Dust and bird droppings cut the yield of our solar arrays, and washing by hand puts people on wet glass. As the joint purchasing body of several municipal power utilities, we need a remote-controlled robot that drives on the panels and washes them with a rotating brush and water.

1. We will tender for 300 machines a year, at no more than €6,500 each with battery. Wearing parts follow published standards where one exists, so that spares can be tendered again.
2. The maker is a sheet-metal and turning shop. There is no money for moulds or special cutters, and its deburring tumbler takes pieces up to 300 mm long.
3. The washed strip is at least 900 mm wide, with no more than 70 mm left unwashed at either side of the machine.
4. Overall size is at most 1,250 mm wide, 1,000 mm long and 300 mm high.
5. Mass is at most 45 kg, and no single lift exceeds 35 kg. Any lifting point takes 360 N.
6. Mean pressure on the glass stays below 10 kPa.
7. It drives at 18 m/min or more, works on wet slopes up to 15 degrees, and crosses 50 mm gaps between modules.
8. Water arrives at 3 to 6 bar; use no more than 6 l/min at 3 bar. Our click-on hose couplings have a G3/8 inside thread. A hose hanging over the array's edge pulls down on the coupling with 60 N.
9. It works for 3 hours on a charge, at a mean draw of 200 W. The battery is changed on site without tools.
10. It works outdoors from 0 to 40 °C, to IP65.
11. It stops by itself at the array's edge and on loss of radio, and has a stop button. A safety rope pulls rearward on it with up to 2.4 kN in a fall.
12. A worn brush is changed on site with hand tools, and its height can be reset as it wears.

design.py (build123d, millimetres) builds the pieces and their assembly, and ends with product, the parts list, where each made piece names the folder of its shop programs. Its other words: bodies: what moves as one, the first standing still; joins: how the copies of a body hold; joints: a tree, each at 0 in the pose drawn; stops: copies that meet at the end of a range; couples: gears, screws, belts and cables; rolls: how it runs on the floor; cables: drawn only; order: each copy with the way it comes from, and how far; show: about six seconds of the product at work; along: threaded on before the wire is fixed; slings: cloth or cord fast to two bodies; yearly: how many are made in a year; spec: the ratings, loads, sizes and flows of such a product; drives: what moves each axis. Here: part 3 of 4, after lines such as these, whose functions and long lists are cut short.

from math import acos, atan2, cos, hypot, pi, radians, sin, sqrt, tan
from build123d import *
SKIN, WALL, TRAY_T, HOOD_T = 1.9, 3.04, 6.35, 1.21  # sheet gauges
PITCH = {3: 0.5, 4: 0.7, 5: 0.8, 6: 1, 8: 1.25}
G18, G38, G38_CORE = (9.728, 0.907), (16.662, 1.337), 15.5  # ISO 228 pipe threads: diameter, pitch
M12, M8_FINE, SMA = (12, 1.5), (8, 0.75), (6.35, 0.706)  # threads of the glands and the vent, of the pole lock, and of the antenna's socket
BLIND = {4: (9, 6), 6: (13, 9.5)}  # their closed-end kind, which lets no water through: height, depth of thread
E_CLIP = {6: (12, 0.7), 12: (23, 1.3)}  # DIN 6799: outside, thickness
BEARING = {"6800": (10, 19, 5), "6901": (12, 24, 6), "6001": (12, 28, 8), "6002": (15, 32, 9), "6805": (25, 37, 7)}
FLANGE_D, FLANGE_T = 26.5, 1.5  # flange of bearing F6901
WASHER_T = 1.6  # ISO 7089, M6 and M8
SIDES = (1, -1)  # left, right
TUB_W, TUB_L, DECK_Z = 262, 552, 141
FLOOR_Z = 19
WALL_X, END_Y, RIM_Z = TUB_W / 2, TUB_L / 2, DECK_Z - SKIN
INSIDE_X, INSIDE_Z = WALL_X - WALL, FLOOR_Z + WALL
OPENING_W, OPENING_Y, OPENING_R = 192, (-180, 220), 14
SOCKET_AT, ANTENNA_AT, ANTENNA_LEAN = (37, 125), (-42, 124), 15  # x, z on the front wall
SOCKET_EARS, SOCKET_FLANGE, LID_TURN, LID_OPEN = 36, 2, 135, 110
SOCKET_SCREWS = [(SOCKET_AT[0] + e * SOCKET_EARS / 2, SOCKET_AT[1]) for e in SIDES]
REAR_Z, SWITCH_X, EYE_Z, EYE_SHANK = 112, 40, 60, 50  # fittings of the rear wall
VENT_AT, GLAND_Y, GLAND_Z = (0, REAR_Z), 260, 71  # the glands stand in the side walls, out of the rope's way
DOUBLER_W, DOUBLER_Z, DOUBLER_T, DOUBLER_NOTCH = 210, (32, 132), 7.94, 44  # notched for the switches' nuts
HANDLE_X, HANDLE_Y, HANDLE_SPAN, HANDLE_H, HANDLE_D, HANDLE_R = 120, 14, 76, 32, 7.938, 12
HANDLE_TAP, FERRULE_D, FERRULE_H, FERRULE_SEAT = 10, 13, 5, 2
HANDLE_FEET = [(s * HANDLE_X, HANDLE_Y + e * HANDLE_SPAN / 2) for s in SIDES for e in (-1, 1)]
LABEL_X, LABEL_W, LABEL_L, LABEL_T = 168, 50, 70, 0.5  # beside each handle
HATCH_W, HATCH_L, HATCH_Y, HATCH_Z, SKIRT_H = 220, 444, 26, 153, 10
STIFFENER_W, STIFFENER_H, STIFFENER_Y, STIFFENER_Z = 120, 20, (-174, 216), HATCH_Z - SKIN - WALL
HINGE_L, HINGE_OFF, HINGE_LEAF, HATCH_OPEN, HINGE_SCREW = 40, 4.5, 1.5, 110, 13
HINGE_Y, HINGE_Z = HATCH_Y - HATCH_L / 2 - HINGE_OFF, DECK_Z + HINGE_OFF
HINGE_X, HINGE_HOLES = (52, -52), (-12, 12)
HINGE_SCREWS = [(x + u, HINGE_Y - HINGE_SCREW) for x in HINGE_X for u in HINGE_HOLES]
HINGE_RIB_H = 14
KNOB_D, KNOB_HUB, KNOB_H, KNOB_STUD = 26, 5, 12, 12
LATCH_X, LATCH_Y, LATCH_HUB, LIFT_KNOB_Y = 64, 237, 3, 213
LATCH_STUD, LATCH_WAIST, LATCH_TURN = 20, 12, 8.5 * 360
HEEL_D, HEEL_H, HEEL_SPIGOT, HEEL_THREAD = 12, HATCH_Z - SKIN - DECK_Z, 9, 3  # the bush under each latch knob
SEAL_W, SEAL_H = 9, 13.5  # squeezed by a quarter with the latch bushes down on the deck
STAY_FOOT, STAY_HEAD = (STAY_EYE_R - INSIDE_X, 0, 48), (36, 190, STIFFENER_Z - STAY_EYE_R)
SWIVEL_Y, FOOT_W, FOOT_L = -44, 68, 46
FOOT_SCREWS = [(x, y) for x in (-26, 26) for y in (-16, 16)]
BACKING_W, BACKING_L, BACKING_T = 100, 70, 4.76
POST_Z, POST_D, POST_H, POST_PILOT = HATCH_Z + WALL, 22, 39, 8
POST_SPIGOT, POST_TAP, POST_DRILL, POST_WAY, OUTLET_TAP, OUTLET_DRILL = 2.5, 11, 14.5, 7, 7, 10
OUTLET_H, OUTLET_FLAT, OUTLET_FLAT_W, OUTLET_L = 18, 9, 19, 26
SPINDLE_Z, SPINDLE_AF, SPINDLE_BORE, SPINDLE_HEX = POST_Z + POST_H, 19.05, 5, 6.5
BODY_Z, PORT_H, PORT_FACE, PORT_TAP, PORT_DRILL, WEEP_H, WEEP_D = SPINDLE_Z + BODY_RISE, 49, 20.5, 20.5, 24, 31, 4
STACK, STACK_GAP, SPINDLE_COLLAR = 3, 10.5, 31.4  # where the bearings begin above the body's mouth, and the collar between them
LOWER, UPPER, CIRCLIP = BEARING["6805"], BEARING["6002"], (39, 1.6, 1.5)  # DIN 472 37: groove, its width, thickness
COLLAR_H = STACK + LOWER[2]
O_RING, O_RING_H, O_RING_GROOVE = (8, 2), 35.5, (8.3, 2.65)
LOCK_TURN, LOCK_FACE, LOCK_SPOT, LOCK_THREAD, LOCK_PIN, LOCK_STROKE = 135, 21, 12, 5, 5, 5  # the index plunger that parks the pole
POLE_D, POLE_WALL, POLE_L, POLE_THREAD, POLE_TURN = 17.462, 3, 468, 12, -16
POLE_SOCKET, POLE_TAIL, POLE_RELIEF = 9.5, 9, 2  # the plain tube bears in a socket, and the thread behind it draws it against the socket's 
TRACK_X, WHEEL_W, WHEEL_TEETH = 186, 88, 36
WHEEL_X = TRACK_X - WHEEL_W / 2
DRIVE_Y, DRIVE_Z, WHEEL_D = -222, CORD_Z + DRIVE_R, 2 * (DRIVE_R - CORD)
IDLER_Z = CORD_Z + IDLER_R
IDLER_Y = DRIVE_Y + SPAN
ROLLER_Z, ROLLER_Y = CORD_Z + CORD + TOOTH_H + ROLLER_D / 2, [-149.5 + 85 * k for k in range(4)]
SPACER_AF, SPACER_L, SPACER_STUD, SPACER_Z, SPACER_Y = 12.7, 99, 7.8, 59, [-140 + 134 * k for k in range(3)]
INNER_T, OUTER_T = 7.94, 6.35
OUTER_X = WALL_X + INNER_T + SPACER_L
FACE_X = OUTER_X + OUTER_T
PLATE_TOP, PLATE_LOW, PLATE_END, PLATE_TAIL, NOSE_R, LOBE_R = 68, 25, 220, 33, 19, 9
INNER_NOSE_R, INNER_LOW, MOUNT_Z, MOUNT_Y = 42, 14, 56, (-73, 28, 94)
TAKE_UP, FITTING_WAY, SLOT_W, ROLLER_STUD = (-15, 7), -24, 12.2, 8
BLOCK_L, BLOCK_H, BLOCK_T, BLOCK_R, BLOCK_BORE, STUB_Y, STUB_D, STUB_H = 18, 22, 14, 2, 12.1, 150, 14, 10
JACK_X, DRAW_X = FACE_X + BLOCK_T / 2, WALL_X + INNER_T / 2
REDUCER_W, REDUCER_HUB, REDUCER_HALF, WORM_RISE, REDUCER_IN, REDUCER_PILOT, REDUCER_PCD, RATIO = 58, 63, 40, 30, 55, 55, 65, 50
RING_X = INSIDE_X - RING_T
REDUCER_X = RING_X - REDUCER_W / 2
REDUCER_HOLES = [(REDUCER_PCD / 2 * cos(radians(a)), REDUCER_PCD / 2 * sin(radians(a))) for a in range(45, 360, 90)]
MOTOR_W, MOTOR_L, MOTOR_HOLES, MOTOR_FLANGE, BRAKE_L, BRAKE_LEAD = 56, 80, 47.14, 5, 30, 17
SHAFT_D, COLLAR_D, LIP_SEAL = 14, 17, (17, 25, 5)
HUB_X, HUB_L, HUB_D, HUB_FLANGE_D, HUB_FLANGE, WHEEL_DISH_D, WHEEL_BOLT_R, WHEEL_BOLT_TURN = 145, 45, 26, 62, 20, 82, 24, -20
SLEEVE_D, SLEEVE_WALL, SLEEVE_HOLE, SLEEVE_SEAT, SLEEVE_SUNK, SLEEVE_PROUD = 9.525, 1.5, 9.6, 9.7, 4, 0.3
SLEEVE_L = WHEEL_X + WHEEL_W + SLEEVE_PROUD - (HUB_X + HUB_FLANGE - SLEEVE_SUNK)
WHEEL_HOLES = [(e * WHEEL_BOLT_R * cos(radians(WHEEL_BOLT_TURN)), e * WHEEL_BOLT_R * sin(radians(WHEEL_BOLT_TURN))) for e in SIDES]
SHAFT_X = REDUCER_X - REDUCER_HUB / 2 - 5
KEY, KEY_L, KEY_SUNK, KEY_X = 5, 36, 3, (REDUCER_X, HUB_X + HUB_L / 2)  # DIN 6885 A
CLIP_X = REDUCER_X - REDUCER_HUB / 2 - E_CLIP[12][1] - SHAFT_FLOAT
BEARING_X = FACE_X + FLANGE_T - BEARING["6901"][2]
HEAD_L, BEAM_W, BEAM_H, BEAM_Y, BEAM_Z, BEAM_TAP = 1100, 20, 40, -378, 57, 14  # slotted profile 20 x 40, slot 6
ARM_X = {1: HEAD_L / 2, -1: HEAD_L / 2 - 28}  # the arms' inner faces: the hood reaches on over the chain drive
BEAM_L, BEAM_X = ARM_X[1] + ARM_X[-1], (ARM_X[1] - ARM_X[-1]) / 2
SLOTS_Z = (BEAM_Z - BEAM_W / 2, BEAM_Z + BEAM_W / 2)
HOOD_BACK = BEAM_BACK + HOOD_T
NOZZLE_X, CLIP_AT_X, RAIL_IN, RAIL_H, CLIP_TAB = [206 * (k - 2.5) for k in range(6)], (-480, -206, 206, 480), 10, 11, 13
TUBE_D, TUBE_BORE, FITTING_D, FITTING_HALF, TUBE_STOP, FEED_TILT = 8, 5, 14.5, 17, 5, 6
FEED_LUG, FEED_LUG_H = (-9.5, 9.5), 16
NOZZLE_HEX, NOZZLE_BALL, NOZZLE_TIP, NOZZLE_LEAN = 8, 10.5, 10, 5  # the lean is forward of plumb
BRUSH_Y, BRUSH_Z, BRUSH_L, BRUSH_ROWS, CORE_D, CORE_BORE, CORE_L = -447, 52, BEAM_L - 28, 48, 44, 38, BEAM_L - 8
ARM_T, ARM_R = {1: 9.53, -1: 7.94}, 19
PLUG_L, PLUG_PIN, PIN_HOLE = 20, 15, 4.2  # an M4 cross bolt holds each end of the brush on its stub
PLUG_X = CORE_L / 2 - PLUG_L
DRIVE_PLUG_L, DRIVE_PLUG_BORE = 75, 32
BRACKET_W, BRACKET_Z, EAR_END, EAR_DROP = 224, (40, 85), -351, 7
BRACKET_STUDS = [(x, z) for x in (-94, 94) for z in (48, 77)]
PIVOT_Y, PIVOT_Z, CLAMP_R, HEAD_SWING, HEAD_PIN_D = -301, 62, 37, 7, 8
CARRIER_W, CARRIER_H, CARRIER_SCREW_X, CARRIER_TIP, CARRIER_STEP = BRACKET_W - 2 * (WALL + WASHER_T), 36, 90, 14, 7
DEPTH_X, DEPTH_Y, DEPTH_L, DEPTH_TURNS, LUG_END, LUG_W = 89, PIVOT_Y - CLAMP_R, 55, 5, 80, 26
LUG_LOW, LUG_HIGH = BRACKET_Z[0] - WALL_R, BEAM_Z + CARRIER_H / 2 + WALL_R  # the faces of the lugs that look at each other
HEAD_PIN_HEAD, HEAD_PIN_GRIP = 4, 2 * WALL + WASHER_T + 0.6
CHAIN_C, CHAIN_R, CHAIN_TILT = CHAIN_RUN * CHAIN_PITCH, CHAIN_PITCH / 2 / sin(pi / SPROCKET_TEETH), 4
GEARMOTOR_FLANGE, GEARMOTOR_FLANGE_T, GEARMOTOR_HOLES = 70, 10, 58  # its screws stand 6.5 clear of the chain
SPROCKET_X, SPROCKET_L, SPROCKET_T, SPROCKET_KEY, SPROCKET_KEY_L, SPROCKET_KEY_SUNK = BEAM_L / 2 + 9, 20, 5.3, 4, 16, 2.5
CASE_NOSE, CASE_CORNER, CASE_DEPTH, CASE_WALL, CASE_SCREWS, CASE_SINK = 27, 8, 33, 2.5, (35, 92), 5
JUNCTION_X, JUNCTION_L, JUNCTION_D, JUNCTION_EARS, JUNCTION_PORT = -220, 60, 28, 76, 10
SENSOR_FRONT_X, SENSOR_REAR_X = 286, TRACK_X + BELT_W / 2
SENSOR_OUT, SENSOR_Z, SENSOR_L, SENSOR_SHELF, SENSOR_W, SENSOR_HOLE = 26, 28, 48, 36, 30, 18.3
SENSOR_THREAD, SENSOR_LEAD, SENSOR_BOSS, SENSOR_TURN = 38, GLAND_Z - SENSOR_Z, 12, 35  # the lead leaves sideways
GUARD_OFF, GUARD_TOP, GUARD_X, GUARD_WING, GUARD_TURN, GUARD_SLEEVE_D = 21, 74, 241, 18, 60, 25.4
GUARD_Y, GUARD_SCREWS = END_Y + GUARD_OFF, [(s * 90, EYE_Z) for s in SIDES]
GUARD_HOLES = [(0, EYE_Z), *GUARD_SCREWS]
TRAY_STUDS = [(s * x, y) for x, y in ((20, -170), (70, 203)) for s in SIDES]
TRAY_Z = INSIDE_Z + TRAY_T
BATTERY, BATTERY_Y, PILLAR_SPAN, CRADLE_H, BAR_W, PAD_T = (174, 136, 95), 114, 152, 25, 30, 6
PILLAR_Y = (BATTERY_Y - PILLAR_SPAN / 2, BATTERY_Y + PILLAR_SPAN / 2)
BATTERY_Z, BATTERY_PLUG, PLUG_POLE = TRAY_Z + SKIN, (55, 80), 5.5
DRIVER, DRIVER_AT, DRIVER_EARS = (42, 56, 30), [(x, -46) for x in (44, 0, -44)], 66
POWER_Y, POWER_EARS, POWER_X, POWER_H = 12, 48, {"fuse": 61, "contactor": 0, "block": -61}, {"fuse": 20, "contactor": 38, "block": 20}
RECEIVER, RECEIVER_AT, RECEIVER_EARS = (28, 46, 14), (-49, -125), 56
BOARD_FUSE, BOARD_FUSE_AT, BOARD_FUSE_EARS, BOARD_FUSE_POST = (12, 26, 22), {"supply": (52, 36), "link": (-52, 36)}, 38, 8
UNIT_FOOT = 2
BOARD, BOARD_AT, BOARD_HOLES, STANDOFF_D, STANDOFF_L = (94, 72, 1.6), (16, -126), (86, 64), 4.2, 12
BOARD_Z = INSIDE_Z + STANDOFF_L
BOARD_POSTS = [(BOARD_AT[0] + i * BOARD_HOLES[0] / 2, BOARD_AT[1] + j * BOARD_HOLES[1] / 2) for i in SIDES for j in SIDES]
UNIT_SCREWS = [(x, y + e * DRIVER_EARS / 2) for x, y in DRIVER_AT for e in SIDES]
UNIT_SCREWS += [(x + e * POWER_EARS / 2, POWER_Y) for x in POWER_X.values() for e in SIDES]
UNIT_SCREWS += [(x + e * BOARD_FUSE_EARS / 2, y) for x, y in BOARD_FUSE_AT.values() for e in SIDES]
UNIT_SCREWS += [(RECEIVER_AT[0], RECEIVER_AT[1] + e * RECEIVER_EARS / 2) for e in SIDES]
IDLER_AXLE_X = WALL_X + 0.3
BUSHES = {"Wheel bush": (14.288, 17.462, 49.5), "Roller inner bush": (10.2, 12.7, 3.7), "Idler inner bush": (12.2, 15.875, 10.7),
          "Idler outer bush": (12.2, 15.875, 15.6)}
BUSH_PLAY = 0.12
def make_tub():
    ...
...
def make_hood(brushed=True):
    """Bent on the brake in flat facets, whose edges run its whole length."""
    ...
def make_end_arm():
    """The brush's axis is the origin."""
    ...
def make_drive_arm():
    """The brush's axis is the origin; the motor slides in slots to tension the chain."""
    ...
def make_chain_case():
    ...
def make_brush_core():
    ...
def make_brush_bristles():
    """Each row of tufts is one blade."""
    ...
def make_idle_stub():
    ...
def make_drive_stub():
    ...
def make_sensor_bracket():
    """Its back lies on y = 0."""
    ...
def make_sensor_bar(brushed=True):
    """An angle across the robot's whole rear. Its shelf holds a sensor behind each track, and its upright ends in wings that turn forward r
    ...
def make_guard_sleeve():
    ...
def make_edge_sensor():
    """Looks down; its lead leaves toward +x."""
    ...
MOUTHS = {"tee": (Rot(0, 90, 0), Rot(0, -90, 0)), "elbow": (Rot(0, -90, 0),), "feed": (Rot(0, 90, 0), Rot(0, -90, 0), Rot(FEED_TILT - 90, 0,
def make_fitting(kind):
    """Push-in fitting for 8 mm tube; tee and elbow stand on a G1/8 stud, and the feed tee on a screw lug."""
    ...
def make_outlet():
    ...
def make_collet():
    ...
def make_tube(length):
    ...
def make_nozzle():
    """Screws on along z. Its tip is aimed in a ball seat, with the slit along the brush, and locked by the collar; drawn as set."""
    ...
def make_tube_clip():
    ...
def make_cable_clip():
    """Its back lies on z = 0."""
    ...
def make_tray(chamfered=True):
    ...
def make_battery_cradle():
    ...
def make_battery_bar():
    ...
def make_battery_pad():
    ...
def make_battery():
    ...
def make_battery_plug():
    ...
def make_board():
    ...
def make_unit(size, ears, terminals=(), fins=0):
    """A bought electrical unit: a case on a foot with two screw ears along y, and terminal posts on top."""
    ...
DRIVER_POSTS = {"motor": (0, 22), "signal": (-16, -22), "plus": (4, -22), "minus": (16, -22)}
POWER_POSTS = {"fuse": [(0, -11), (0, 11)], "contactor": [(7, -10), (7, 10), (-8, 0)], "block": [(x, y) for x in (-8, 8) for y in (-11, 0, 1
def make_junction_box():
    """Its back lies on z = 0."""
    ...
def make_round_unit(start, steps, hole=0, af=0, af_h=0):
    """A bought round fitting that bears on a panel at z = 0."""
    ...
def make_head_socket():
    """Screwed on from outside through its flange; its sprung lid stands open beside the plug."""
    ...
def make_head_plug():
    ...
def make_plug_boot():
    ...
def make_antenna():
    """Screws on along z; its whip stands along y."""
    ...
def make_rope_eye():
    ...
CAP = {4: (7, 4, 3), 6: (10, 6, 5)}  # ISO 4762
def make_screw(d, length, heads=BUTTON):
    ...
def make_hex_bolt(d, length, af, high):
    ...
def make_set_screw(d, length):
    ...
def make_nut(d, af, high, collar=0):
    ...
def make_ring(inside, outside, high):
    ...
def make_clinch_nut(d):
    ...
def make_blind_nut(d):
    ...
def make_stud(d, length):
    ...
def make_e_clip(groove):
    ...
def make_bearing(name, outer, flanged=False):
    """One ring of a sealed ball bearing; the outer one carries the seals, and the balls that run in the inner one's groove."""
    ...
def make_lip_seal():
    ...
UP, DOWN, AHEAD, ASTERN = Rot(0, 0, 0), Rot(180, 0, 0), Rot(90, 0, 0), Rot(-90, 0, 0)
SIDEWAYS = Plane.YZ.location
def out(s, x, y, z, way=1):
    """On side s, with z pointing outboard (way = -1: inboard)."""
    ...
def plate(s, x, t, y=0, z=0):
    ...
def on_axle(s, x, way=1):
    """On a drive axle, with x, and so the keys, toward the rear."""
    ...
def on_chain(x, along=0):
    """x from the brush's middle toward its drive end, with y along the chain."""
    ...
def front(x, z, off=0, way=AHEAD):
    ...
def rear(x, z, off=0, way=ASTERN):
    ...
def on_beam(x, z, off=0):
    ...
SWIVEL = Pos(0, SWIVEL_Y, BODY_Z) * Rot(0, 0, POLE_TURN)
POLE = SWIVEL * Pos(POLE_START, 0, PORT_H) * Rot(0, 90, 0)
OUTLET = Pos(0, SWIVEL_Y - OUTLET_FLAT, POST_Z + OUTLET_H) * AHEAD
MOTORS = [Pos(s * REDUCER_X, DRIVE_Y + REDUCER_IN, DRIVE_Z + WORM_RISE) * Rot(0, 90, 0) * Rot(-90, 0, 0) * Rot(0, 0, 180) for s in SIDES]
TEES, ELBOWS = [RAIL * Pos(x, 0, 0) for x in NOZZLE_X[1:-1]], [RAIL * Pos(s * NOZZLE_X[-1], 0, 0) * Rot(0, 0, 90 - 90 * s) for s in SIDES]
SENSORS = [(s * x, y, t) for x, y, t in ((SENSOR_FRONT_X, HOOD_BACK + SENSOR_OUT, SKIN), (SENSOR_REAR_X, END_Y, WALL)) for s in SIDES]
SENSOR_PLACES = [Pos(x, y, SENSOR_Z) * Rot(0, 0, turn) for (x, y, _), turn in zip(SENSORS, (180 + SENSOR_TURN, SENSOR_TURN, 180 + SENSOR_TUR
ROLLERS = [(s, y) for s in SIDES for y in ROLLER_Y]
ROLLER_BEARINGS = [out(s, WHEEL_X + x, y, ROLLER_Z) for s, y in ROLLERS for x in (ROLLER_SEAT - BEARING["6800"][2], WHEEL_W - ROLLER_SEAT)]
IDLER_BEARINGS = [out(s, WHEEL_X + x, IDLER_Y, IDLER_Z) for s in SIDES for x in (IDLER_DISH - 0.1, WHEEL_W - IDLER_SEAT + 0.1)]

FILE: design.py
FLANGED_BEARINGS = [on_axle(s, BEARING_X) for s in SIDES] + [out(s, ARM_X[s] - FLANGE_T + BEARING["6901"][2], BRUSH_Y, BRUSH_Z, -1) for s in SIDES]
SHAFT_ENDS = [on_axle(s, FACE_X + FLANGE_T) for s in SIDES] + [out(1, ARM_X[1] - FLANGE_T + BEARING["6901"][2], BRUSH_Y, BRUSH_Z)]
SWIVEL_LOWER, SWIVEL_UPPER = (Pos(0, SWIVEL_Y, BODY_Z + h) for h in (STACK, COLLAR_H + STACK_GAP))
LOCK = SWIVEL * LOCK_PORT.location
WHEEL_BOLTS = [on_axle(s, WHEEL_X + WHEEL_W + SLEEVE_PROUD) * Pos(x, y) for s in SIDES for x, y in WHEEL_HOLES]
BRUSH_BOLTS = [on_chain(-s * (PLUG_X + PLUG_PIN)) * Rot(0, -90, 0) * Pos(0, 0, CORE_D / 2) for s in SIDES]
BAR_Z = BATTERY_Z + SPACER_L


def collets(places, kind):
    return [place * Pos(0, 0, RAIL_H) * way * Pos(0, 0, FITTING_HALF) for place in places for way in MOUTHS[kind]]


if __name__ == "__main__":
    side_wall, handle, handle_foot, knob, latch_knob = make_tub_side(), make_handle(), make_handle_foot(), make_knob(KNOB_STUD), make_knob(LATCH_STUD, LATCH_HUB, LATCH_WAIST)
    deck_leaf, hatch_leaf, latch_bush, floor_plug = make_hinge(False), make_hinge(True), make_latch_bush(), make_floor_plug()
    pilot_ring, brake, lifting_label = make_pilot_ring(), make_motor_brake(), make_lifting_label()
    belt, tread, inner_plate, outer_plate, spacer = make_track_belt(), make_track_tread(), make_inner_plate(), make_outer_plate(), make_spacer()
    shaft, key, hub, wheel, idler, idler_axle = make_drive_shaft(), make_key(KEY, KEY_L), make_wheel_hub(), make_drive_wheel(), make_idler(), make_idler_axle()
    roller, roller_axle, block, post, lip_seal = make_roller(), make_roller_axle(), make_tension_block(), make_tension_post(), make_lip_seal()
    reducer, worm_wheel, worm, stator, rotor = make_reducer_case(), make_reducer_wheel(), make_reducer_worm(), make_motor_stator(), make_motor_rotor()
    rings = {(name, outer): make_bearing(name, outer) for name in BEARING for outer in (True, False)}
    flanged_ring, sprocket, slot_nut, head_pin = make_bearing("6901", True, True), make_sprocket(), make_slot_nut(), make_head_pin()
    tee, elbow, collet, nozzle, tube_clip = make_fitting("tee"), make_fitting("elbow"), make_collet(), make_nozzle(), make_tube_clip()
    short_tube, long_tube = make_tube(NOZZLE_X[3]), make_tube(NOZZLE_X[1] - NOZZLE_X[0])
    sensor_bracket, sensor = make_sensor_bracket(), make_edge_sensor()
    driver = make_unit(DRIVER, DRIVER_EARS, list(DRIVER_POSTS.values()), 5)
    power = {name: make_unit((28, 36, POWER_H[name]), POWER_EARS, POWER_POSTS[name]) for name in POWER_X}
    gland = make_round_unit(-8, [(12, 5.5), (16.7, 22, 2)], 5, 15, 3.5)
    screw = {size: make_screw(*size) for size in ((3, 8), (3, 25), (4, 8), (4, 16), (5, 6), (5, 8), (5, 10), (5, 12), (5, 16), (5, 20), (6, 16), (6, 25), (8, 50))}
    cap = {size: make_screw(*size, CAP) for size in ((4, 10), (4, 35), (4, 50), (6, 16))}
    jack_screw, wheel_bolt, set_screw = make_hex_bolt(5, 60, 8, 3.5), make_hex_bolt(6, 80, 10, 4), make_set_screw(4, 6)
    depth_screw, wheel_sleeve, guard_sleeve = make_hex_bolt(6, DEPTH_L, 10, 4), make_wheel_sleeve(), make_guard_sleeve()
    board_fuse = make_unit(BOARD_FUSE, BOARD_FUSE_EARS, [(0, e * BOARD_FUSE_POST) for e in SIDES])
    nut = {5: make_nut(5, 8, 4.7), 6: make_nut(6, 10, 3), 12: make_nut(12, 15, 4.5), 18: make_nut(18, 24, 4), 22: make_nut(22, 25, 4)}
    lock_nut = {3: make_nut(3, 5.5, 2.4, 1.6), 4: make_nut(4, 7, 3.2, 1.8), 6: make_nut(6, 10, 5.2, 1.8), 8: make_nut(8, 13, 6.8, 2.4)}
    washer = {4: make_ring(4.3, 9, 0.8), 5: make_ring(5.3, 15, 1.2), 6: make_ring(6.4, 12, WASHER_T), 8: make_ring(8.4, 16, WASHER_T)}
    bush, stay_eye, cable_clip = {name: make_ring(*size) for name, size in BUSHES.items()}, make_stay_eye(), make_cable_clip()

    clinch_nut, blind_nut, e_clip = make_clinch_nut(6), {d: make_blind_nut(d) for d in BLIND}, {d: make_e_clip(d) for d in E_CLIP}
    stud, standoff = {4: make_stud(4, 16), 6: make_stud(6, 16)}, make_ring(3, STANDOFF_D, STANDOFF_L)
    assembly = Compound(children=[
        Pos(0, 0, 0) * make_tub(),  # Tub-1
        *[plate(s, INSIDE_X, WALL) * side_wall for s in SIDES],  # Tub side
        Pos(0, HINGE_Y, RIM_Z - HINGE_RIB_H / 2) * AHEAD * make_hinge_rib(),  # Hinge rib-1
        Pos(0, 0, DECK_Z) * make_deck(),  # Deck-1
        *[Pos(x, y, FLOOR_Z) * stud[4] for x, y in TRAY_STUDS],  # Tray stud
        *[front(x, z, -WALL) * stud[6] for x, z in BRACKET_STUDS],  # Bracket stud
        *[front(x, z, -WALL, ASTERN) * blind_nut[4] for x, z in SOCKET_SCREWS],  # Socket nut
        rear(0, 0, -WALL, AHEAD) * make_rear_doubler(),  # Rear doubler-1
        *[out(s, INSIDE_X, y, MOUNT_Z, -1) * blind_nut[6] for s in SIDES for y in MOUNT_Y],  # Wall nut
        *[Pos(x, y, RIM_Z) * DOWN * blind_nut[4] for x, y in HINGE_SCREWS],  # Hinge nut
        *[Pos(s * LATCH_X, LATCH_Y, RIM_Z) * DOWN * blind_nut[6] for s in SIDES],  # Latch nut
        *[Pos(s * HANDLE_X, HANDLE_Y, DECK_Z + FERRULE_SEAT) * handle for s in SIDES],  # Handle
        *[Pos(x, y, DECK_Z) * handle_foot for x, y in HANDLE_FEET],  # Handle foot
        *[Pos(x, y, RIM_Z) * DOWN * screw[5, 12] for x, y in HANDLE_FEET],  # Handle screw
        *[Pos(x, y, FLOOR_Z) * floor_plug for x, y in HANDLE_FEET],  # Floor plug
        *[Pos(s * LABEL_X, HANDLE_Y, DECK_Z) * lifting_label for s in SIDES],  # Lifting label
        Pos(0, sum(OPENING_Y) / 2, DECK_Z + (HEEL_H - SEAL_H) / 2) * make_hatch_seal(),  # Hatch seal-1
        Pos(0, HATCH_Y, HATCH_Z) * make_hatch(),  # Hatch-1
        Pos(0, 0, HATCH_Z - SKIN) * make_hatch_stiffener(),  # Hatch stiffener-1
        *[Pos(s * LATCH_X, LATCH_Y, DECK_Z) * latch_bush for s in SIDES],  # Latch bush
        *[Pos(x, HINGE_Y, HINGE_Z) * SIDEWAYS * deck_leaf for x in HINGE_X],  # Hinge deck leaf
        *[Pos(x, HINGE_Y, HINGE_Z) * SIDEWAYS * hatch_leaf for x in HINGE_X],  # Hinge hatch leaf
        *[Pos(x, y, DECK_Z + HINGE_LEAF) * screw[4, 8] for x, y in HINGE_SCREWS],  # Hinge screw
        *[Pos(s * LATCH_X, LATCH_Y, HATCH_Z) * latch_knob for s in SIDES],  # Latch knob
        Pos(0, LIFT_KNOB_Y, HATCH_Z - SKIN) * DOWN * blind_nut[6],  # Lift knob nut-1
        Pos(0, LIFT_KNOB_Y, HATCH_Z) * washer[6],  # Lift knob washer-1
        Pos(0, LIFT_KNOB_Y, HATCH_Z + WASHER_T) * knob,  # Lift knob-1
        Plane(STAY_FOOT, (0, 0, 1), (0, 1, 0)).location * stay_eye,  # Stay eye-1
        Plane(STAY_HEAD, (0, 1, 0), (-1, 0, 0)).location * stay_eye,  # Stay eye-2
        Pos(0, 0, 0) * make_hatch_stay(),  # Hatch stay-1
        Pos(0, SWIVEL_Y, HATCH_Z) * make_swivel_foot(),  # Swivel foot-1
        Pos(0, SWIVEL_Y, STIFFENER_Z - BACKING_T) * make_backing_plate(),  # Backing plate-1
        *[Pos(x, SWIVEL_Y + y, POST_Z) * screw[4, 16] for x, y in FOOT_SCREWS],  # Foot screw
        Pos(0, SWIVEL_Y, POST_Z) * make_swivel_post(),  # Swivel post-1
        Pos(0, SWIVEL_Y, SPINDLE_Z) * make_swivel_spindle(),  # Swivel spindle-1
        SWIVEL_LOWER * rings["6805", False],  # Lower swivel bearing inner ring-1
        SWIVEL_LOWER * rings["6805", True],  # Lower swivel bearing outer ring-1
        SWIVEL_UPPER * rings["6002", False],  # Swivel bearing inner ring-1
        SWIVEL_UPPER * rings["6002", True],  # Swivel bearing outer ring-1
        Pos(0, SWIVEL_Y, BODY_Z + O_RING_H) * make_o_ring(),  # Swivel O-ring-1
        SWIVEL * make_swivel_body(),  # Swivel body-1
        SWIVEL * Pos(0, 0, STACK - CIRCLIP[1]) * make_bore_clip(),  # Swivel circlip-1
        LOCK * make_pole_lock_barrel(),  # Pole lock barrel-1
        LOCK * make_pole_lock_pin(),  # Pole lock pin-1
        POLE * make_pole(),  # Pole-1
        POLE * Pos(0, 0, POLE_L - POLE_THREAD + 1) * make_hose_coupling(),  # Hose coupling-1
        OUTLET * make_outlet(),  # Outlet fitting-1
        OUTLET * Pos(0, 0, OUTLET_L) * collet,  # Outlet collet-1
        *[Pos(s * REDUCER_X, DRIVE_Y, DRIVE_Z) * SIDEWAYS * reducer for s in SIDES],  # Reducer case
        *[Pos(s * REDUCER_X, DRIVE_Y, DRIVE_Z) * SIDEWAYS * worm_wheel for s in SIDES],  # Reducer worm wheel
        *[Pos(s * REDUCER_X, DRIVE_Y, DRIVE_Z) * SIDEWAYS * worm for s in SIDES],  # Reducer worm
        *[place * stator for place in MOTORS],  # Track motor stator
        *[place * rotor for place in MOTORS],  # Track motor rotor
        *[place * Pos(0, 0, MOTOR_L) * brake for place in MOTORS],  # Track brake
        *[on_axle(s, RING_X) * pilot_ring for s in SIDES],  # Pilot ring
        *[place * Pos(i * MOTOR_HOLES / 2, j * MOTOR_HOLES / 2, MOTOR_FLANGE) * cap[4, 10] for place in MOTORS for i in SIDES for j in SIDES],  # Motor screw
        *[plate(s, WALL_X, INNER_T) * inner_plate for s in SIDES],  # Inner plate
        *[out(s, WALL_X + INNER_T, DRIVE_Y + y, DRIVE_Z + z) * screw[6, 25] for s in SIDES for y, z in REDUCER_HOLES],  # Reducer screw
        *[out(s, WALL_X + INNER_T, y, MOUNT_Z) * screw[6, 16] for s in SIDES for y in MOUNT_Y],  # Inner plate screw
        *[on_axle(s, SHAFT_X) * shaft for s in SIDES],  # Drive shaft
        *[on_axle(s, x) * Pos(SHAFT_D / 2 - KEY_SUNK, 0, 0) * key for s in SIDES for x in KEY_X],  # Drive key
        *[on_axle(s, CLIP_X + 0.025) * Rot(0, 0, 180) * e_clip[12] for s in SIDES],  # Shaft clip
        *[on_axle(s, WALL_X + INNER_T, -1) * lip_seal for s in SIDES],  # Shaft seal
        *[on_axle(s, HUB_X) * hub for s in SIDES],  # Wheel hub
        *[on_axle(s, HUB_X + HUB_L + BUSH_PLAY) * bush["Wheel bush"] for s in SIDES],  # Wheel bush
        *[on_axle(s, WHEEL_X) * wheel for s in SIDES],  # Drive wheel
        *[place * Pos(0, 0, -SLEEVE_L) * wheel_sleeve for place in WHEEL_BOLTS],  # Wheel sleeve
        *[place * washer[6] for place in WHEEL_BOLTS],  # Wheel washer
        *[place * Pos(0, 0, WASHER_T) * wheel_bolt for place in WHEEL_BOLTS],  # Wheel bolt with thread lock
        *[out(s, WALL_X + INNER_T, y, SPACER_Z) * Rot(0, 0, 30) * spacer for s in SIDES for y in SPACER_Y],  # Track spacer
        *[out(s, WHEEL_X, y, ROLLER_Z) * roller for s, y in ROLLERS],  # Roller
        *[out(s, WALL_X + INNER_T, y, ROLLER_Z) * Rot(0, 0, 30) * roller_axle for s, y in ROLLERS],  # Roller axle
        *[place * rings["6800", False] for place in ROLLER_BEARINGS],  # Roller bearing inner ring
        *[place * rings["6800", True] for place in ROLLER_BEARINGS],  # Roller bearing outer ring
        *[out(s, WALL_X + INNER_T + BUSH_PLAY, y, ROLLER_Z) * bush["Roller inner bush"] for s, y in ROLLERS],  # Roller inner bush
        *[out(s, WHEEL_X, IDLER_Y, IDLER_Z) * idler for s in SIDES],  # Idler
        *[out(s, IDLER_AXLE_X, IDLER_Y, IDLER_Z) * idler_axle for s in SIDES],  # Idler axle
        *[place * rings["6001", False] for place in IDLER_BEARINGS],  # Idler bearing inner ring
        *[place * rings["6001", True] for place in IDLER_BEARINGS],  # Idler bearing outer ring
        *[out(s, WALL_X + INNER_T + BUSH_PLAY, IDLER_Y, IDLER_Z) * bush["Idler inner bush"] for s in SIDES],  # Idler inner bush
        *[out(s, OUTER_X - BUSH_PLAY, IDLER_Y, IDLER_Z, -1) * bush["Idler outer bush"] for s in SIDES],  # Idler outer bush
        *[Pos(s * TRACK_X, 0, 0) * SIDEWAYS * belt for s in SIDES],  # Track belt
        *[Pos(s * TRACK_X, 0, 0) * SIDEWAYS * tread for s in SIDES],  # Track tread
        *[plate(s, OUTER_X, OUTER_T) * outer_plate for s in SIDES],  # Outer plate
        *[place * rings["6901", False] for place in FLANGED_BEARINGS],  # Flanged bearing inner ring
        *[place * flanged_ring for place in FLANGED_BEARINGS],  # Flanged bearing outer ring
        *[place * washer[5] for place in SHAFT_ENDS],  # Shaft end washer
        *[place * Pos(0, 0, 1.2) * screw[5, 10] for place in SHAFT_ENDS],  # Shaft end screw with thread lock
        *[out(s, FACE_X, y, z) * cap[6, 16] for s in SIDES for ys, z in ((SPACER_Y, SPACER_Z), (ROLLER_Y, ROLLER_Z)) for y in ys],  # Outer plate screw
        *[out(s, FACE_X, STUB_Y, IDLER_Z) * post for s in SIDES],  # Tension post
        *[out(s, FACE_X + STUB_H, STUB_Y, IDLER_Z) * screw[6, 16] for s in SIDES],  # Tension post screw
        *[out(s, FACE_X, IDLER_Y, IDLER_Z) * block for s in SIDES],  # Tension block
        *[Pos(s * JACK_X, STUB_Y + STUB_D / 2 + 60, IDLER_Z) * ASTERN * jack_screw for s in SIDES],  # Jack screw
        *[Pos(s * JACK_X, IDLER_Y + BLOCK_L / 2, IDLER_Z) * ASTERN * nut[5] for s in SIDES],  # Jack nut
        *[Pos(s * DRAW_X, PLATE_END, IDLER_Z) * ASTERN * cap[4, 35] for s in SIDES],  # Draw screw with thread lock
        Pos(0, 0, 0) * make_head_bracket(),  # Head bracket-1
        *[front(x, z, WALL) * lock_nut[6] for x, z in BRACKET_STUDS],  # Bracket nut
        Pos(0, 0, 0) * make_head_carrier(),  # Head carrier-1
        *[out(s, BRACKET_W / 2, PIVOT_Y, PIVOT_Z, -1) * head_pin for s in SIDES],  # Head pin
        *[out(s, CARRIER_W / 2, PIVOT_Y, PIVOT_Z) * washer[8] for s in SIDES],  # Pivot washer
        *[out(s, BRACKET_W / 2 - HEAD_PIN_GRIP - 0.05, PIVOT_Y, PIVOT_Z, -1) * Rot(0, 0, 90 + 90 * s) * e_clip[6] for s in SIDES],  # Head pin clip
        *[out(s, CARRIER_W / 2 - WALL, PIVOT_Y - CLAMP_R, PIVOT_Z, -1) * clinch_nut for s in SIDES],  # Clamp nut
        *[out(s, x, PIVOT_Y - CLAMP_R, PIVOT_Z) * washer[6] for s in SIDES for x in (CARRIER_W / 2, BRACKET_W / 2)],  # Clamp washer
        *[out(s, BRACKET_W / 2 + WASHER_T, PIVOT_Y - CLAMP_R, PIVOT_Z) * cap[6, 16] for s in SIDES],  # Clamp screw
        *[Pos(s * DEPTH_X, DEPTH_Y, LUG_HIGH) * DOWN * clinch_nut for s in SIDES],  # Depth nut
        *[Pos(s * DEPTH_X, DEPTH_Y, LUG_HIGH + WALL) * nut[6] for s in SIDES],  # Depth lock nut
        *[Pos(s * DEPTH_X, DEPTH_Y, LUG_LOW + DEPTH_L) * depth_screw for s in SIDES],  # Depth screw
        Pos(BEAM_X, BEAM_Y, BEAM_Z) * SIDEWAYS * make_beam(),  # Beam-1
        *[on_beam(x, z) * slot_nut for x, z in SLOT_NUTS],  # Slot nut
        Pos(0, 0, 0) * make_hood(),  # Hood-1
        *[on_beam(x, z, HOOD_T) * screw[5, 6] for x, z in BEAM_SCREWS["hood"]],  # Hood screw with thread lock
        *[on_beam(x, z, HOOD_T + WALL) * screw[5, 10] for x, z in BEAM_SCREWS["carrier"]],  # Carrier screw
        *[on_beam(x, z, HOOD_T + SKIN) * screw[5, 8] for x, z in BEAM_SCREWS["sensor"] + BEAM_SCREWS["junction"] + BEAM_SCREWS["clip"]],  # Beam screw with thread lock
        *[on_beam(x, z, HOOD_T) * cable_clip for x, z in BEAM_SCREWS["clip"]],  # Cable clip
        *[place * tee for place in TEES],  # Nozzle tee
        *[place * collet for place in collets(TEES, "tee")],  # Tee collet
        *[place * elbow for place in ELBOWS],  # Nozzle elbow
        *[place * collet for place in collets(ELBOWS, "elbow")],  # Elbow collet
        RAIL * make_fitting("feed"),  # Feed tee-1
        *[place * collet for place in collets([RAIL], "feed")],  # Feed collet
        *[RAIL * out(s, NOZZLE_X[3] / 2, 0, RAIL_H) * short_tube for s in SIDES],  # Short tube
        *[RAIL * out(s, (a + b) / 2, 0, RAIL_H) * long_tube for s in SIDES for a, b in zip(NOZZLE_X[3:], NOZZLE_X[4:])],  # Long tube
        *[RAIL * Pos(x, 0, -HOOD_T) * nozzle for x in NOZZLE_X],  # Nozzle
        *[RAIL * Pos(x, 0, 0) * tube_clip for x in CLIP_AT_X],  # Tube clip
        *[RAIL * Pos(x, CLIP_TAB, 2.4) * screw[3, 8] for x in CLIP_AT_X],  # Clip screw
        RAIL * Pos(*FEED_LUG, FEED_LUG_H) * screw[3, 25],  # Feed tee screw-1
        *[RAIL * Pos(x, y, -HOOD_T) * DOWN * lock_nut[3] for x, y in RAIL_SCREWS],  # Clip nut
        plate(1, ARM_X[1], ARM_T[1], BRUSH_Y, BRUSH_Z) * make_end_arm(),  # End arm-1
        plate(-1, ARM_X[-1], ARM_T[-1], BRUSH_Y, BRUSH_Z) * make_drive_arm(),  # Drive arm-1
        *[out(s, ARM_X[s] + ARM_T[s], BEAM_Y, z) * screw[5, 20] for s in SIDES for z in SLOTS_Z],  # Arm screw
        on_chain(0) * make_brush_core(),  # Brush core-1
        on_chain(0) * make_brush_bristles(),  # Brush bristles-1
        on_chain(-PLUG_X) * DOWN * make_idle_stub(),  # Idle stub-1
        on_chain(PLUG_X) * make_drive_stub(),  # Drive stub-1
        *[place * cap[4, 50] for place in BRUSH_BOLTS],  # Brush bolt
        *[place * Pos(0, 0, -CORE_D) * DOWN * lock_nut[4] for place in BRUSH_BOLTS],  # Brush nut
        on_chain(SPROCKET_X + SPROCKET_L / 2) * Pos(6 - SPROCKET_KEY_SUNK, 0, 0) * make_key(SPROCKET_KEY, SPROCKET_KEY_L),  # Brush key-1
        on_chain(BEAM_L / 2, CHAIN_C) * make_gearmotor_case(),  # Brush gearmotor case-1
        on_chain(BEAM_L / 2, CHAIN_C) * make_gearmotor_shaft(),  # Brush gearmotor shaft-1
        *[on_chain(BEAM_L / 2 + ARM_T[-1], CHAIN_C) * Pos(i * GEARMOTOR_HOLES / 2, j * GEARMOTOR_HOLES / 2) * screw[5, 16] for i in SIDES for j in SIDES],  # Gearmotor screw
        *[on_chain(SPROCKET_X, y) * sprocket for y in (0, CHAIN_C)],  # Sprocket
        *[on_chain(SPROCKET_X + SPROCKET_L / 2, y) * Rot(0, 90, 0) * Pos(0, 0, 12 + SPROCKET_KEY - SPROCKET_KEY_SUNK) * set_screw for y in (0, CHAIN_C)],  # Sprocket set screw with thread lock
        on_chain(SPROCKET_X + SPROCKET_L - SPROCKET_T / 2) * make_chain(),  # Chain-1
        on_chain(BEAM_L / 2 + ARM_T[-1]) * make_chain_case(),  # Chain case-1
        *[on_chain(BEAM_L / 2 + ARM_T[-1] + CASE_DEPTH - CASE_SINK, y) * cap[4, 35] for y in CASE_SCREWS],  # Case screw
        on_beam(JUNCTION_X, BEAM_Z, HOOD_T) * make_junction_box(),  # Junction box-1
        *[Pos(s * SENSOR_FRONT_X, HOOD_BACK, 0) * sensor_bracket for s in SIDES],  # Sensor bracket
        Pos(0, 0, 0) * make_sensor_bar(),  # Sensor bar-1
        *[place * sensor for place in SENSOR_PLACES],  # Edge sensor
        *[Pos(x, y, z) * nut[18] for x, y, t in SENSORS for z in (SENSOR_SHELF + t, SENSOR_SHELF - 4)],  # Sensor nut
        *[rear(x, z) * guard_sleeve for x, z in GUARD_HOLES],  # Guard sleeve
        *[rear(x, z, GUARD_OFF + WALL) * screw[8, 50] for x, z in GUARD_SCREWS],  # Guard screw
        *[rear(x, z, -WALL - DOUBLER_T, AHEAD) * washer[8] for x, z in GUARD_SCREWS],  # Guard washer
        *[rear(x, z, -WALL - DOUBLER_T - WASHER_T, AHEAD) * lock_nut[8] for x, z in GUARD_SCREWS],  # Guard nut
        front(*SOCKET_AT) * make_head_socket(),  # Head socket-1
        *[front(x, z, SOCKET_FLANGE) * screw[4, 8] for x, z in SOCKET_SCREWS],  # Socket screw
        front(*SOCKET_AT) * make_head_plug(),  # Head plug-1
        front(*SOCKET_AT, 22) * make_plug_boot(),  # Plug boot-1
        front(*ANTENNA_AT) * make_round_unit(-12, [(4, -8), (SMA[0], 10)], 0, 8, 5),  # Antenna socket-1
        front(*ANTENNA_AT, 5.5) * Rot(0, 0, ANTENNA_LEAN) * make_antenna(),  # Antenna-1
        rear(SWITCH_X, REAR_Z) * make_round_unit(-40, [(20, -12), (22, 0), (29, 6, 1), (14, 20, 2)]),  # Main switch-1
        rear(-SWITCH_X, REAR_Z) * make_round_unit(-40, [(20, -12), (22, 0), (29, 6, 1), (18, 14), (36, 26, 4)]),  # Stop button-1
        *[rear(s * SWITCH_X, REAR_Z, -WALL, AHEAD) * nut[22] for s in SIDES],  # Switch nut
        *[out(s, WALL_X, GLAND_Y, GLAND_Z) * gland for s in SIDES],  # Gland
        *[out(s, INSIDE_X, GLAND_Y, GLAND_Z, -1) * nut[12] for s in SIDES],  # Gland nut
        rear(*VENT_AT) * make_round_unit(-10, [(12, 0), (16, 7, 1.5)], 0, 17, 3),  # Vent-1
        rear(0, EYE_Z, GUARD_OFF + WALL) * make_rope_eye(),  # Rope eye-1
        rear(0, EYE_Z, -WALL - DOUBLER_T, AHEAD) * washer[8],  # Eye washer-1
        rear(0, EYE_Z, -WALL - DOUBLER_T - WASHER_T, AHEAD) * lock_nut[8],  # Eye nut-1
        Pos(0, 0, INSIDE_Z) * make_tray(),  # Tray-1
        *[Pos(x, y, TRAY_Z) * washer[4] for x, y in TRAY_STUDS],  # Tray washer
        *[Pos(x, y, TRAY_Z + 0.8) * lock_nut[4] for x, y in TRAY_STUDS],  # Tray nut
        *[Pos(x, y, INSIDE_Z) * standoff for x, y in BOARD_POSTS],  # Standoff
        Pos(*BOARD_AT, BOARD_Z) * make_board(),  # Controller board-1
        *[Pos(x, y, BOARD_Z + BOARD[2]) * screw[3, 8] for x, y in BOARD_POSTS],  # Board screw
        *[Pos(x, y, TRAY_Z) * driver for x, y in DRIVER_AT],  # Motor driver
        Pos(POWER_X["fuse"], POWER_Y, TRAY_Z) * Rot(0, 0, 90) * power["fuse"],  # Fuse holder-1
        Pos(POWER_X["contactor"], POWER_Y, TRAY_Z) * Rot(0, 0, 90) * power["contactor"],  # Contactor-1
        Pos(POWER_X["block"], POWER_Y, TRAY_Z) * Rot(0, 0, 90) * power["block"],  # Distribution block-1
        *[Pos(x, y, TRAY_Z) * Rot(0, 0, 90) * board_fuse for x, y in BOARD_FUSE_AT.values()],  # Board fuse
        Pos(*RECEIVER_AT, TRAY_Z) * make_unit(RECEIVER, RECEIVER_EARS, [(0, -15), (0, 12)]),  # Radio receiver-1
        *[Pos(x, y, TRAY_Z + UNIT_FOOT) * screw[4, 8] for x, y in UNIT_SCREWS],  # Unit screw with nylon patch
        Pos(0, BATTERY_Y, TRAY_Z) * make_battery_cradle(),  # Battery cradle-1
        *[Pos(0, y, BATTERY_Z) * spacer for y in PILLAR_Y],  # Battery pillar
        Pos(0, BATTERY_Y, BATTERY_Z) * make_battery(),  # Battery-1
        Pos(BATTERY_PLUG[0], BATTERY_Y - BATTERY[1] / 2, BATTERY_Z + BATTERY_PLUG[1]) * AHEAD * make_battery_plug(),  # Battery plug-1
        Pos(0, BATTERY_Y, BAR_Z) * DOWN * make_battery_pad(),  # Battery pad-1
        Pos(0, BATTERY_Y, BAR_Z) * make_battery_bar(),  # Battery bar-1
        *[Pos(0, y, BAR_Z + WALL) * knob for y in PILLAR_Y],  # Battery knob
    ])

# ---- The product
def made(name, material, finish, **more):
    return {name: {"folder": name.lower().replace(" ", "_"), "material": material, "finish": finish, **more}}


def stock(size, *names, **more):
    return {name: {"bought": size, **(more or {"material": "stainless steel 304", "finish": "stainless steel"})} for name in names}


def unit(name, what, finish, material, grams, *threads, **more):
    return {name: {"bought": what, "finish": finish, "material": material, "grams": grams, **({"threads": list(threads)} if threads else {}), **more}}


def thread(male, d, pitch, start, end):
    start, end = ((0, 0, v) if isinstance(v, (int, float)) else v for v in (start, end))
    return {"male": male, "d": d, "pitch": pitch, "from": list(start), "to": list(end)}


def blind(name, d):
    return unit(name, f"closed-end self-clinching nut M{d}", BRIGHT, STEEL, d, thread(False, d, PITCH[d], -0.9, BLIND[d][1]))

def sealed_bearing(name, size):
    what = "stainless ball bearing {}-2RS {}x{}x{}".format(size, *BEARING[size])
    return stock(what, f"{name} bearing inner ring", f"{name} bearing outer ring", material="stainless steel 420", finish=BRIGHT)


def some(name, *numbers):
    return [f"{name}-{k}" for k in numbers]


def every(name, count):
    return some(name, *range(1, count + 1))


def share(name, each, k):
    """The k-th lot of a piece's copies, counted from 1."""
    return some(name, *range(each * (k - 1) + 1, each * k + 1))


def put(copies, way=None, travel=30, **more):
    return {"put": [copies] if isinstance(copies, str) else copies, **({"from": list(way), "travel": travel} if way else {}), **more}


def group(name, *steps):
    return {"group": name, "steps": list(steps)}


def both_rings(name, k):
    return [f"{name} bearing inner ring-{k}", f"{name} bearing outer ring-{k}"]


SHEET, ALU, STEEL, FREE_STEEL, POM = "aluminium 5052-H32", "aluminium 6061-T6", "stainless steel 304", "stainless steel 303", "acetal (POM)"
BLACK, BLACK_ALU, BRIGHT, WHITE, DARK, BLUE = "#26282c paint", "black anodised", "stainless steel", "#f0eee6 plastic", "black plastic", "#1f5be0 plastic"
X, Y, Z = Vector(1, 0, 0), Vector(0, 1, 0), Vector(0, 0, 1)
HOOD_UP, POLE_WAY, LOCK_WAY, CHAIN_UP = Plane(RAIL).z_dir, Plane(POLE).z_dir, Plane(LOCK).z_dir, Plane(on_chain(0)).x_dir
TRACK = "track T10-1150, 90 wide, steel cords, notched guide rib 10 x 8 and chevron cover"
PLUNGER = "stainless index plunger M8 x 0.75 with rest position, hardened pin 5, stroke 5"
REDUCER = "worm reducer 030, 50:1, hollow shaft 14"
MOTOR = "brushless motor frame 57, 24 V 125 W 3000 rpm 0.4 N m, with Hall encoder and spring-applied brake 0.25 N m, 5 W"
GEARMOTOR = "brushless geared motor 24 V 188 W, 10:1, 300 rpm, square flange 70, with Hall encoder, IP65"
BRUSH = f"tufted nylon roller brush {2 * BRUSH_Z} x {BRUSH_L:.0f}, core reamed to {CORE_BORE} for {DRIVE_PLUG_L + 5} at both ends"
HINGE, PLUG = "aluminium hinge 40", "round plug 20 mm, 3 poles 25 A and 9 poles 2 A, IP67, keyed"
TEE, ELBOW, FEED, STRAIGHT = (f"push-in {kind} for 8 mm tube, 10 bar" for kind in ("branch tee G1/8", "elbow G1/8", "union tee", "connector G1/8"))
STAR_KNOB = "star knob 26 with stainless stud M6x12", DARK, "PA6", 9, thread(True, 6, 1, 0, -KNOB_STUD)

pieces = {
    **made("Tub", SHEET, BLACK, threads=[thread(False, *SMA, *[(ANTENNA_AT[0], y - END_Y, ANTENNA_AT[1]) for y in (0, WALL)])]), **made("Tub side", SHEET, BLACK), **made("Deck", SHEET, BLACK), **made("Hatch", SHEET, BLACK),
    **made("Hinge rib", SHEET, BLACK), **made("Stay eye", SHEET, BLACK), **made("Hatch stiffener", SHEET, BLACK), **made("Latch bush", ALU, BLACK),
    **made("Rear doubler", SHEET, BLACK, threads=[thread(False, *M12, (*VENT_AT, 0), (*VENT_AT, DOUBLER_T))]),
    **made("Handle", STEEL, "chrome"), **made("Handle foot", FREE_STEEL, BRIGHT),
    **made("Swivel foot", STEEL, BLACK), **made("Backing plate", STEEL, BRIGHT),
    **made("Swivel post", STEEL, BLACK, threads=[thread(False, *G38, POST_H, POST_H - POST_TAP)]),
    **made("Swivel spindle", FREE_STEEL, BRIGHT, threads=[thread(True, *G38, 0, 1 - POST_TAP)]),
    **made("Swivel body", "brass C360", "brass", threads=[thread(False, *G38, (PORT_FACE - POLE_SOCKET, 0, PORT_H), (PORT_FACE - PORT_TAP, 0, PORT_H))]),
    **made("Pole", STEEL, BRIGHT, threads=[thread(True, *G38, 0, POLE_TAIL - POLE_RELIEF), thread(True, *G38, POLE_L, POLE_L - POLE_THREAD)]),
    **made("Inner plate", ALU, BLACK_ALU, threads=[thread(False, d, PITCH[d], (y, z, 0), (y, z, INNER_T))
                                                   for d, ys, z in ((6, SPACER_Y, SPACER_Z), (ROLLER_STUD, ROLLER_Y, ROLLER_Z)) for y in ys]),
    **made("Outer plate", ALU, "aluminium"), **made("Drive shaft", FREE_STEEL, BRIGHT), **made("Wheel hub", ALU, "aluminium"), **made("Pilot ring", ALU, "aluminium"),
    **made("Drive wheel", POM, WHITE), **made("Idler", POM, WHITE), **made("Roller", POM, WHITE),
    **made("Idler axle", FREE_STEEL, BRIGHT, threads=[thread(False, d, PITCH[d], *[(0, 6 * e, x - IDLER_AXLE_X) for e in SIDES]) for d, x in ((4, DRAW_X), (5, JACK_X))]),
    **made("Roller axle", FREE_STEEL, BRIGHT, threads=[thread(True, ROLLER_STUD, PITCH[ROLLER_STUD], 0, -SPACER_STUD)]),
    **{name: made(name, FREE_STEEL, BRIGHT)[name] for name in BUSHES},
    **made("Track spacer", FREE_STEEL, BRIGHT, threads=[thread(True, 6, 1, 0, -SPACER_STUD)]),
    **made("Battery pillar", FREE_STEEL, BRIGHT, folder="track_spacer", threads=[thread(True, 6, 1, 0, -SPACER_STUD)]),
    **made("Tension block", ALU, BLACK_ALU), **made("Tension post", FREE_STEEL, BRIGHT),
    **made("Head bracket", SHEET, BLACK), **made("Head carrier", SHEET, BLACK), **made("Head pin", FREE_STEEL, BRIGHT),
    **made("Beam", "aluminium 6063-T6", BLACK_ALU), **made("Hood", STEEL, "#0c0e14 paint"), **made("End arm", ALU, BLACK_ALU), **made("Drive arm", ALU, BLACK_ALU),
    **made("Idle stub", FREE_STEEL, BRIGHT), **made("Drive stub", FREE_STEEL, BRIGHT), **made("Chain case", "PA12", DARK), **made("Sensor bracket", SHEET, BLACK),
    **made("Sensor bar", SHEET, BLACK), **made("Guard sleeve", ALU, BLACK_ALU), **made("Wheel sleeve", STEEL, BRIGHT),
    **made("Tray", SHEET, "aluminium", threads=[thread(False, 6, 1, (0, y, 0), (0, y, TRAY_T)) for y in PILLAR_Y]),
    **made("Battery cradle", SHEET, "aluminium"), **made("Battery bar", SHEET, "aluminium"), **made("Controller board", "FR4", "green"),

    **unit("Track belt", TRACK, "#e9e5d6 plastic", "TPU", 500), **unit("Track tread", TRACK, "#a39e92 rubber", "rubber CR", 560),
    **unit("Reducer case", REDUCER, "aluminium", "aluminium A380", 700,
           *[thread(False, 6, 1, (x, y, s * REDUCER_W / 2), (x, y, s * (REDUCER_W / 2 - 11))) for s in SIDES for x, y in REDUCER_HOLES],
           *[thread(False, 4, 0.7, *[(x, WORM_RISE + i * MOTOR_HOLES / 2, j * MOTOR_HOLES / 2) for x in (REDUCER_IN, REDUCER_IN - 8)]) for i in SIDES for j in SIDES]),
    **unit("Reducer worm wheel", REDUCER, "bronze", "phosphor bronze", 340), **unit("Reducer worm", REDUCER, "steel", "case-hardening steel 16MnCr5", 160),
    **unit("Track motor stator", MOTOR, "black paint", "electrical steel M400-50A", 700), **unit("Track motor rotor", MOTOR, "steel", "steel C45", 300),
    **unit("Track brake", MOTOR, "black paint", "mild steel S235", 300),
    **unit("Brush gearmotor case", GEARMOTOR, "black paint", ALU, 1900,
           *[thread(False, 5, 0.8, *[(i * GEARMOTOR_HOLES / 2, j * GEARMOTOR_HOLES / 2, z) for z in (0, -GEARMOTOR_FLANGE_T)]) for i in SIDES for j in SIDES]),
    **unit("Brush gearmotor shaft", GEARMOTOR, "steel", "alloy steel 42CrMo4", 75),
    **unit("Sprocket", "stainless sprocket ISO 606 06B-1, 12 teeth, bore 12 with keyway", BRIGHT, STEEL, 75,
           thread(False, 4, 0.7, (12.5, 0, SPROCKET_L / 2), (7.8, 0, SPROCKET_L / 2))),
    **unit("Chain", "stainless roller chain ISO 606 06B-1, 38 links", BRIGHT, STEEL, 150),
    **unit("Brush core", BRUSH, "aluminium", "aluminium 6063-T6", 1130), **unit("Brush bristles", BRUSH, "#0b0b0c felt", "PA6", 900),
    **sealed_bearing("Swivel", "6002"), **sealed_bearing("Lower swivel", "6805"), **sealed_bearing("Roller", "6800"), **sealed_bearing("Idler", "6001"),
    **unit("Flanged bearing inner ring", "stainless flanged ball bearing F6901-2RS 12x24x6", BRIGHT, "stainless steel 420", 4),
    **unit("Flanged bearing outer ring", "stainless flanged ball bearing F6901-2RS 12x24x6", BRIGHT, "stainless steel 420", 8),
    **unit("Shaft seal", "lip seal TC 17x25x5", "black rubber", "rubber NBR", 3),
    **unit("Floor plug", "blind sealing grommet for hole 10, panel 3, IP67", "black rubber", "rubber EPDM", 0.6),
    **unit("Drive key", "parallel key DIN 6885 A 5x5x36", BRIGHT, STEEL, 7), **unit("Brush key", "parallel key DIN 6885 A 4x4x16", BRIGHT, STEEL, 2),
    **unit("Swivel circlip", "bore circlip DIN 472 37x1.5", BRIGHT, "stainless spring steel 301", 3.7, flexible=True),
    **stock("ORING 8x2", "Swivel O-ring", material="rubber EPDM"),
    **unit("Hatch seal", f"self-adhesive hollow D-profile seal {SEAL_W} x {SEAL_H}", "black rubber", "rubber EPDM", 80),
    **unit("Battery pad", "self-adhesive foam pad 26 x 120 x 6", "black rubber", "foam", 3),
    **unit("Hatch stay", "braided polyester cord 4 mm", "black felt", "polyester cord", 7),
    **unit("Lifting label", "self-adhesive printed aluminium label 50 x 70 x 0.5: take the head off before lifting", "#e8c21a paint", ALU, 5),
    **unit("Hinge deck leaf", HINGE, BLACK, "aluminium 6063-T6", 6), **unit("Hinge hatch leaf", HINGE, BLACK, "aluminium 6063-T6", 2),
    **unit("Lift knob", *STAR_KNOB), **unit("Battery knob", *STAR_KNOB),
    **unit("Latch knob", "captive star knob 26 with waisted stainless stud M6x20", DARK, "PA6", 10, thread(True, 6, 1, -LATCH_WAIST, -LATCH_STUD)),
    **unit("Pole lock barrel", PLUNGER, BRIGHT, FREE_STEEL, 6, thread(True, *M8_FINE, 0, -LOCK_THREAD)), **unit("Pole lock pin", PLUNGER, BRIGHT, "stainless steel 420", 12),
    **unit("Slot nut", "stainless slot nut M5 with spring ball, for slot 6", BRIGHT, STEEL, 3, thread(False, 5, 0.8, -0.5, -5.6)),
    **unit("Shaft end washer", "washer DIN 9021 M5", BRIGHT, STEEL, 1.5),
    **unit("Rope eye", "long-shank collar eye bolt M8x50", BRIGHT, STEEL, 70, thread(True, 8, 1.25, 0, -EYE_SHANK)),

    **unit("Hose coupling", "brass quick hose coupling G3/8", "brass", "brass CW617N", 55, thread(False, *G38, 0, POLE_THREAD + 1)),
    **unit("Outlet fitting", STRAIGHT, "brass", "brass CW617N", 22, thread(True, *G18, 0, -6)), **unit("Outlet collet", STRAIGHT, BLUE, POM, 0.6),
    **unit("Nozzle tee", TEE, DARK, "PBT-GF30", 18, thread(True, *G18, 0, -8)), **unit("Tee collet", TEE, BLUE, POM, 0.6),
    **unit("Nozzle elbow", ELBOW, DARK, "PBT-GF30", 14, thread(True, *G18, 0, -8)), **unit("Elbow collet", ELBOW, BLUE, POM, 0.6),
    **unit("Feed tee", FEED, DARK, "PBT-GF30", 12), **unit("Feed collet", FEED, BLUE, POM, 0.6),
    **unit("Short tube", "polyurethane tube 8 x 5, 93 long", DARK, "TPU", 3.5, tube=TUBE_D),
    **unit("Long tube", "polyurethane tube 8 x 5, 196 long", DARK, "TPU", 7, tube=TUBE_D),
    **unit("Nozzle", "brass ball-swivel flat-fan nozzle G1/8 female, 130 degrees, 0.8 l/min at 3 bar", "brass", "brass CW617N", 10, thread(False, *G18, 0, -NOZZLE_HEX)),
    **unit("Tube clip", "nylon P-clip for 8 mm tube", "white plastic", "PA6", 1.2), **unit("Cable clip", "nylon P-clip for 4 mm cable", DARK, "PA6", 1),

    **unit("Battery", "lithium battery 25.9 V 26 Ah with BMS protection and thermistor, XT90 socket", "#2a4f9e plastic", "ABS V0", 4200),
    **unit("Battery plug", "keyed plug XT90, 90 A", "yellow plastic", "PA6 V0", 15),
    **unit("Motor driver", "brushless motor driver 12-36 V 15 A, 30 A peak, Hall inputs, brake and current limit", "#303338 paint", ALU, 150),
    **unit("Fuse holder", "fuse holder with MIDI fuse 40 A 58 V", DARK, "PA6 V0", 40), **unit("Board fuse", "fuse holder with blade fuse 3 A 58 V", DARK, "PA6 V0", 12),
    **unit("Contactor", "contactor 80 A, coil 24 V 2 W", DARK, "PBT-GF30 V0", 75),
    **unit("Distribution block", "two-pole distribution terminal block 60 A", "grey plastic", "PA6 V0", 60),
    **unit("Radio receiver", "radio receiver 433 MHz, 5 V, serial output, with lead to an outside antenna", "grey plastic", "ABS", 25),
    **unit("Edge sensor", "ultrasonic edge sensor M18 x 1, range 20 to 150 mm, 10-30 V, NPN, side lead, IP67", DARK, "PBT-GF30", 35, thread(True, 18, 1, 3, SENSOR_THREAD)),
    **unit("Sensor nut", "sensor lock nut M18 x 1", DARK, "PA6", 1.5, thread(False, 18, 1, 0, 4)),
    **unit("Junction box", "potted junction box IP67 with terminals and four glands", DARK, "PA6 V0", 70),
    **unit("Head socket", "flanged panel socket 20 mm with gasket and lid, 3 poles 25 A and 9 poles 2 A, IP67, keyed", DARK, "PBT-GF30 V0", 20,
           thread(True, 19, 1, SOCKET_FLANGE, 9)),
    **unit("Head plug", PLUG, "chrome", "zinc", 35, thread(False, 19, 1, 3, 9)), **unit("Plug boot", PLUG, "black rubber", "TPE", 8),
    **unit("Antenna socket", "SMA bulkhead socket with O-ring", "gold", "brass C360", 4, thread(True, *SMA, 0, -8), thread(True, *SMA, 5, 10)),
    **unit("Antenna", "elbow whip antenna 433 MHz, SMA", DARK, "TPE", 9, thread(False, *SMA, 0, 5)),
    **unit("Main switch", "rotary battery switch 22 mm, 48 V 50 A, IP67", "red plastic", "PA6 V0", 60, thread(True, 22, 1, 0, -12)),
    **unit("Stop button", "latching emergency stop button 22 mm, 24 V 3 A, IP67", "red plastic", "PA6 V0", 45, thread(True, 22, 1, 0, -12)),
    **unit("Switch nut", "panel nut M22 x 1", DARK, "PA6", 2, thread(False, 22, 1, 0, 4)),
    **unit("Vent", "membrane pressure vent M12 x 1.5, IP67", DARK, "PA6", 3, thread(True, *M12, 0, -10)),
    **stock("GLAND M12", "Gland", finish=DARK), **unit("Gland nut", "gland lock nut M12 x 1.5", DARK, "PA6", 0.6, thread(False, *M12, 0, 4.5)),

    **stock("STUD M4x16", "Tray stud"), **stock("STUD M6x16", "Bracket stud"), **stock("STANDOFF M3x12", "Standoff"),
    **stock("CLINCH M6", "Clamp nut", "Depth nut"), **blind("Hinge nut", 4), **blind("Socket nut", 4), **blind("Wall nut", 6), **blind("Latch nut", 6), **blind("Lift knob nut", 6),
    **stock("ISO7380 M3x8", "Clip screw", "Board screw"), **stock("ISO7380 M3x25", "Feed tee screw"), **stock("ISO7380 M4x8", "Unit screw with nylon patch"),
    **stock("ISO7380 M4x8", "Hinge screw", "Socket screw", material=STEEL, finish="blackened steel"), **stock("ISO7380 M4x16", "Foot screw"),
    **stock("ISO7380 M5x6", "Hood screw with thread lock"), **stock("ISO7380 M5x8", "Beam screw with thread lock"),
    **stock("ISO7380 M5x10", "Shaft end screw with thread lock", "Carrier screw"),
    **stock("ISO7380 M5x12", "Handle screw"), **stock("ISO7380 M5x16", "Gearmotor screw"), **stock("ISO7380 M5x20", "Arm screw"),
    **stock("ISO7380 M6x16", "Inner plate screw", "Tension post screw"), **stock("ISO7380 M6x25", "Reducer screw"), **stock("ISO7380 M8x50", "Guard screw"),
    **stock("ISO4762 M4x10", "Motor screw"), **stock("ISO4762 M4x35", "Draw screw with thread lock", "Case screw"),
    **stock("ISO4762 M4x50", "Brush bolt"), **stock("ISO4762 M6x16", "Outer plate screw", "Clamp screw"),
    **stock(f"ISO4017 M6x{DEPTH_L}", "Depth screw", material=STEEL, finish="blackened steel"), **stock("ISO4035 M6", "Depth lock nut", material=STEEL, finish="blackened steel"),
    **stock("ISO4017 M5x60", "Jack screw"), **stock("ISO4017 M6x80", "Wheel bolt with thread lock"), **stock("ISO4026 M4x6", "Sprocket set screw with thread lock"),
    **stock("ISO10511 M3", "Clip nut"), **stock("ISO4032 M5", "Jack nut"), **stock("ISO10511 M4", "Tray nut", "Brush nut"),
    **stock("ISO7040 M6", "Bracket nut"), **stock("ISO7040 M8", "Eye nut", "Guard nut"), **stock("ISO7089 M8", "Eye washer", "Guard washer"),
    **stock("ISO7089 M4", "Tray washer"), **stock("ISO7089 M6", "Wheel washer", "Clamp washer", "Lift knob washer"), **stock("NYLON M8", "Pivot washer", finish=WHITE),
    **stock("DIN6799 6", "Head pin clip"), **stock("DIN6799 12", "Shaft clip"),
}
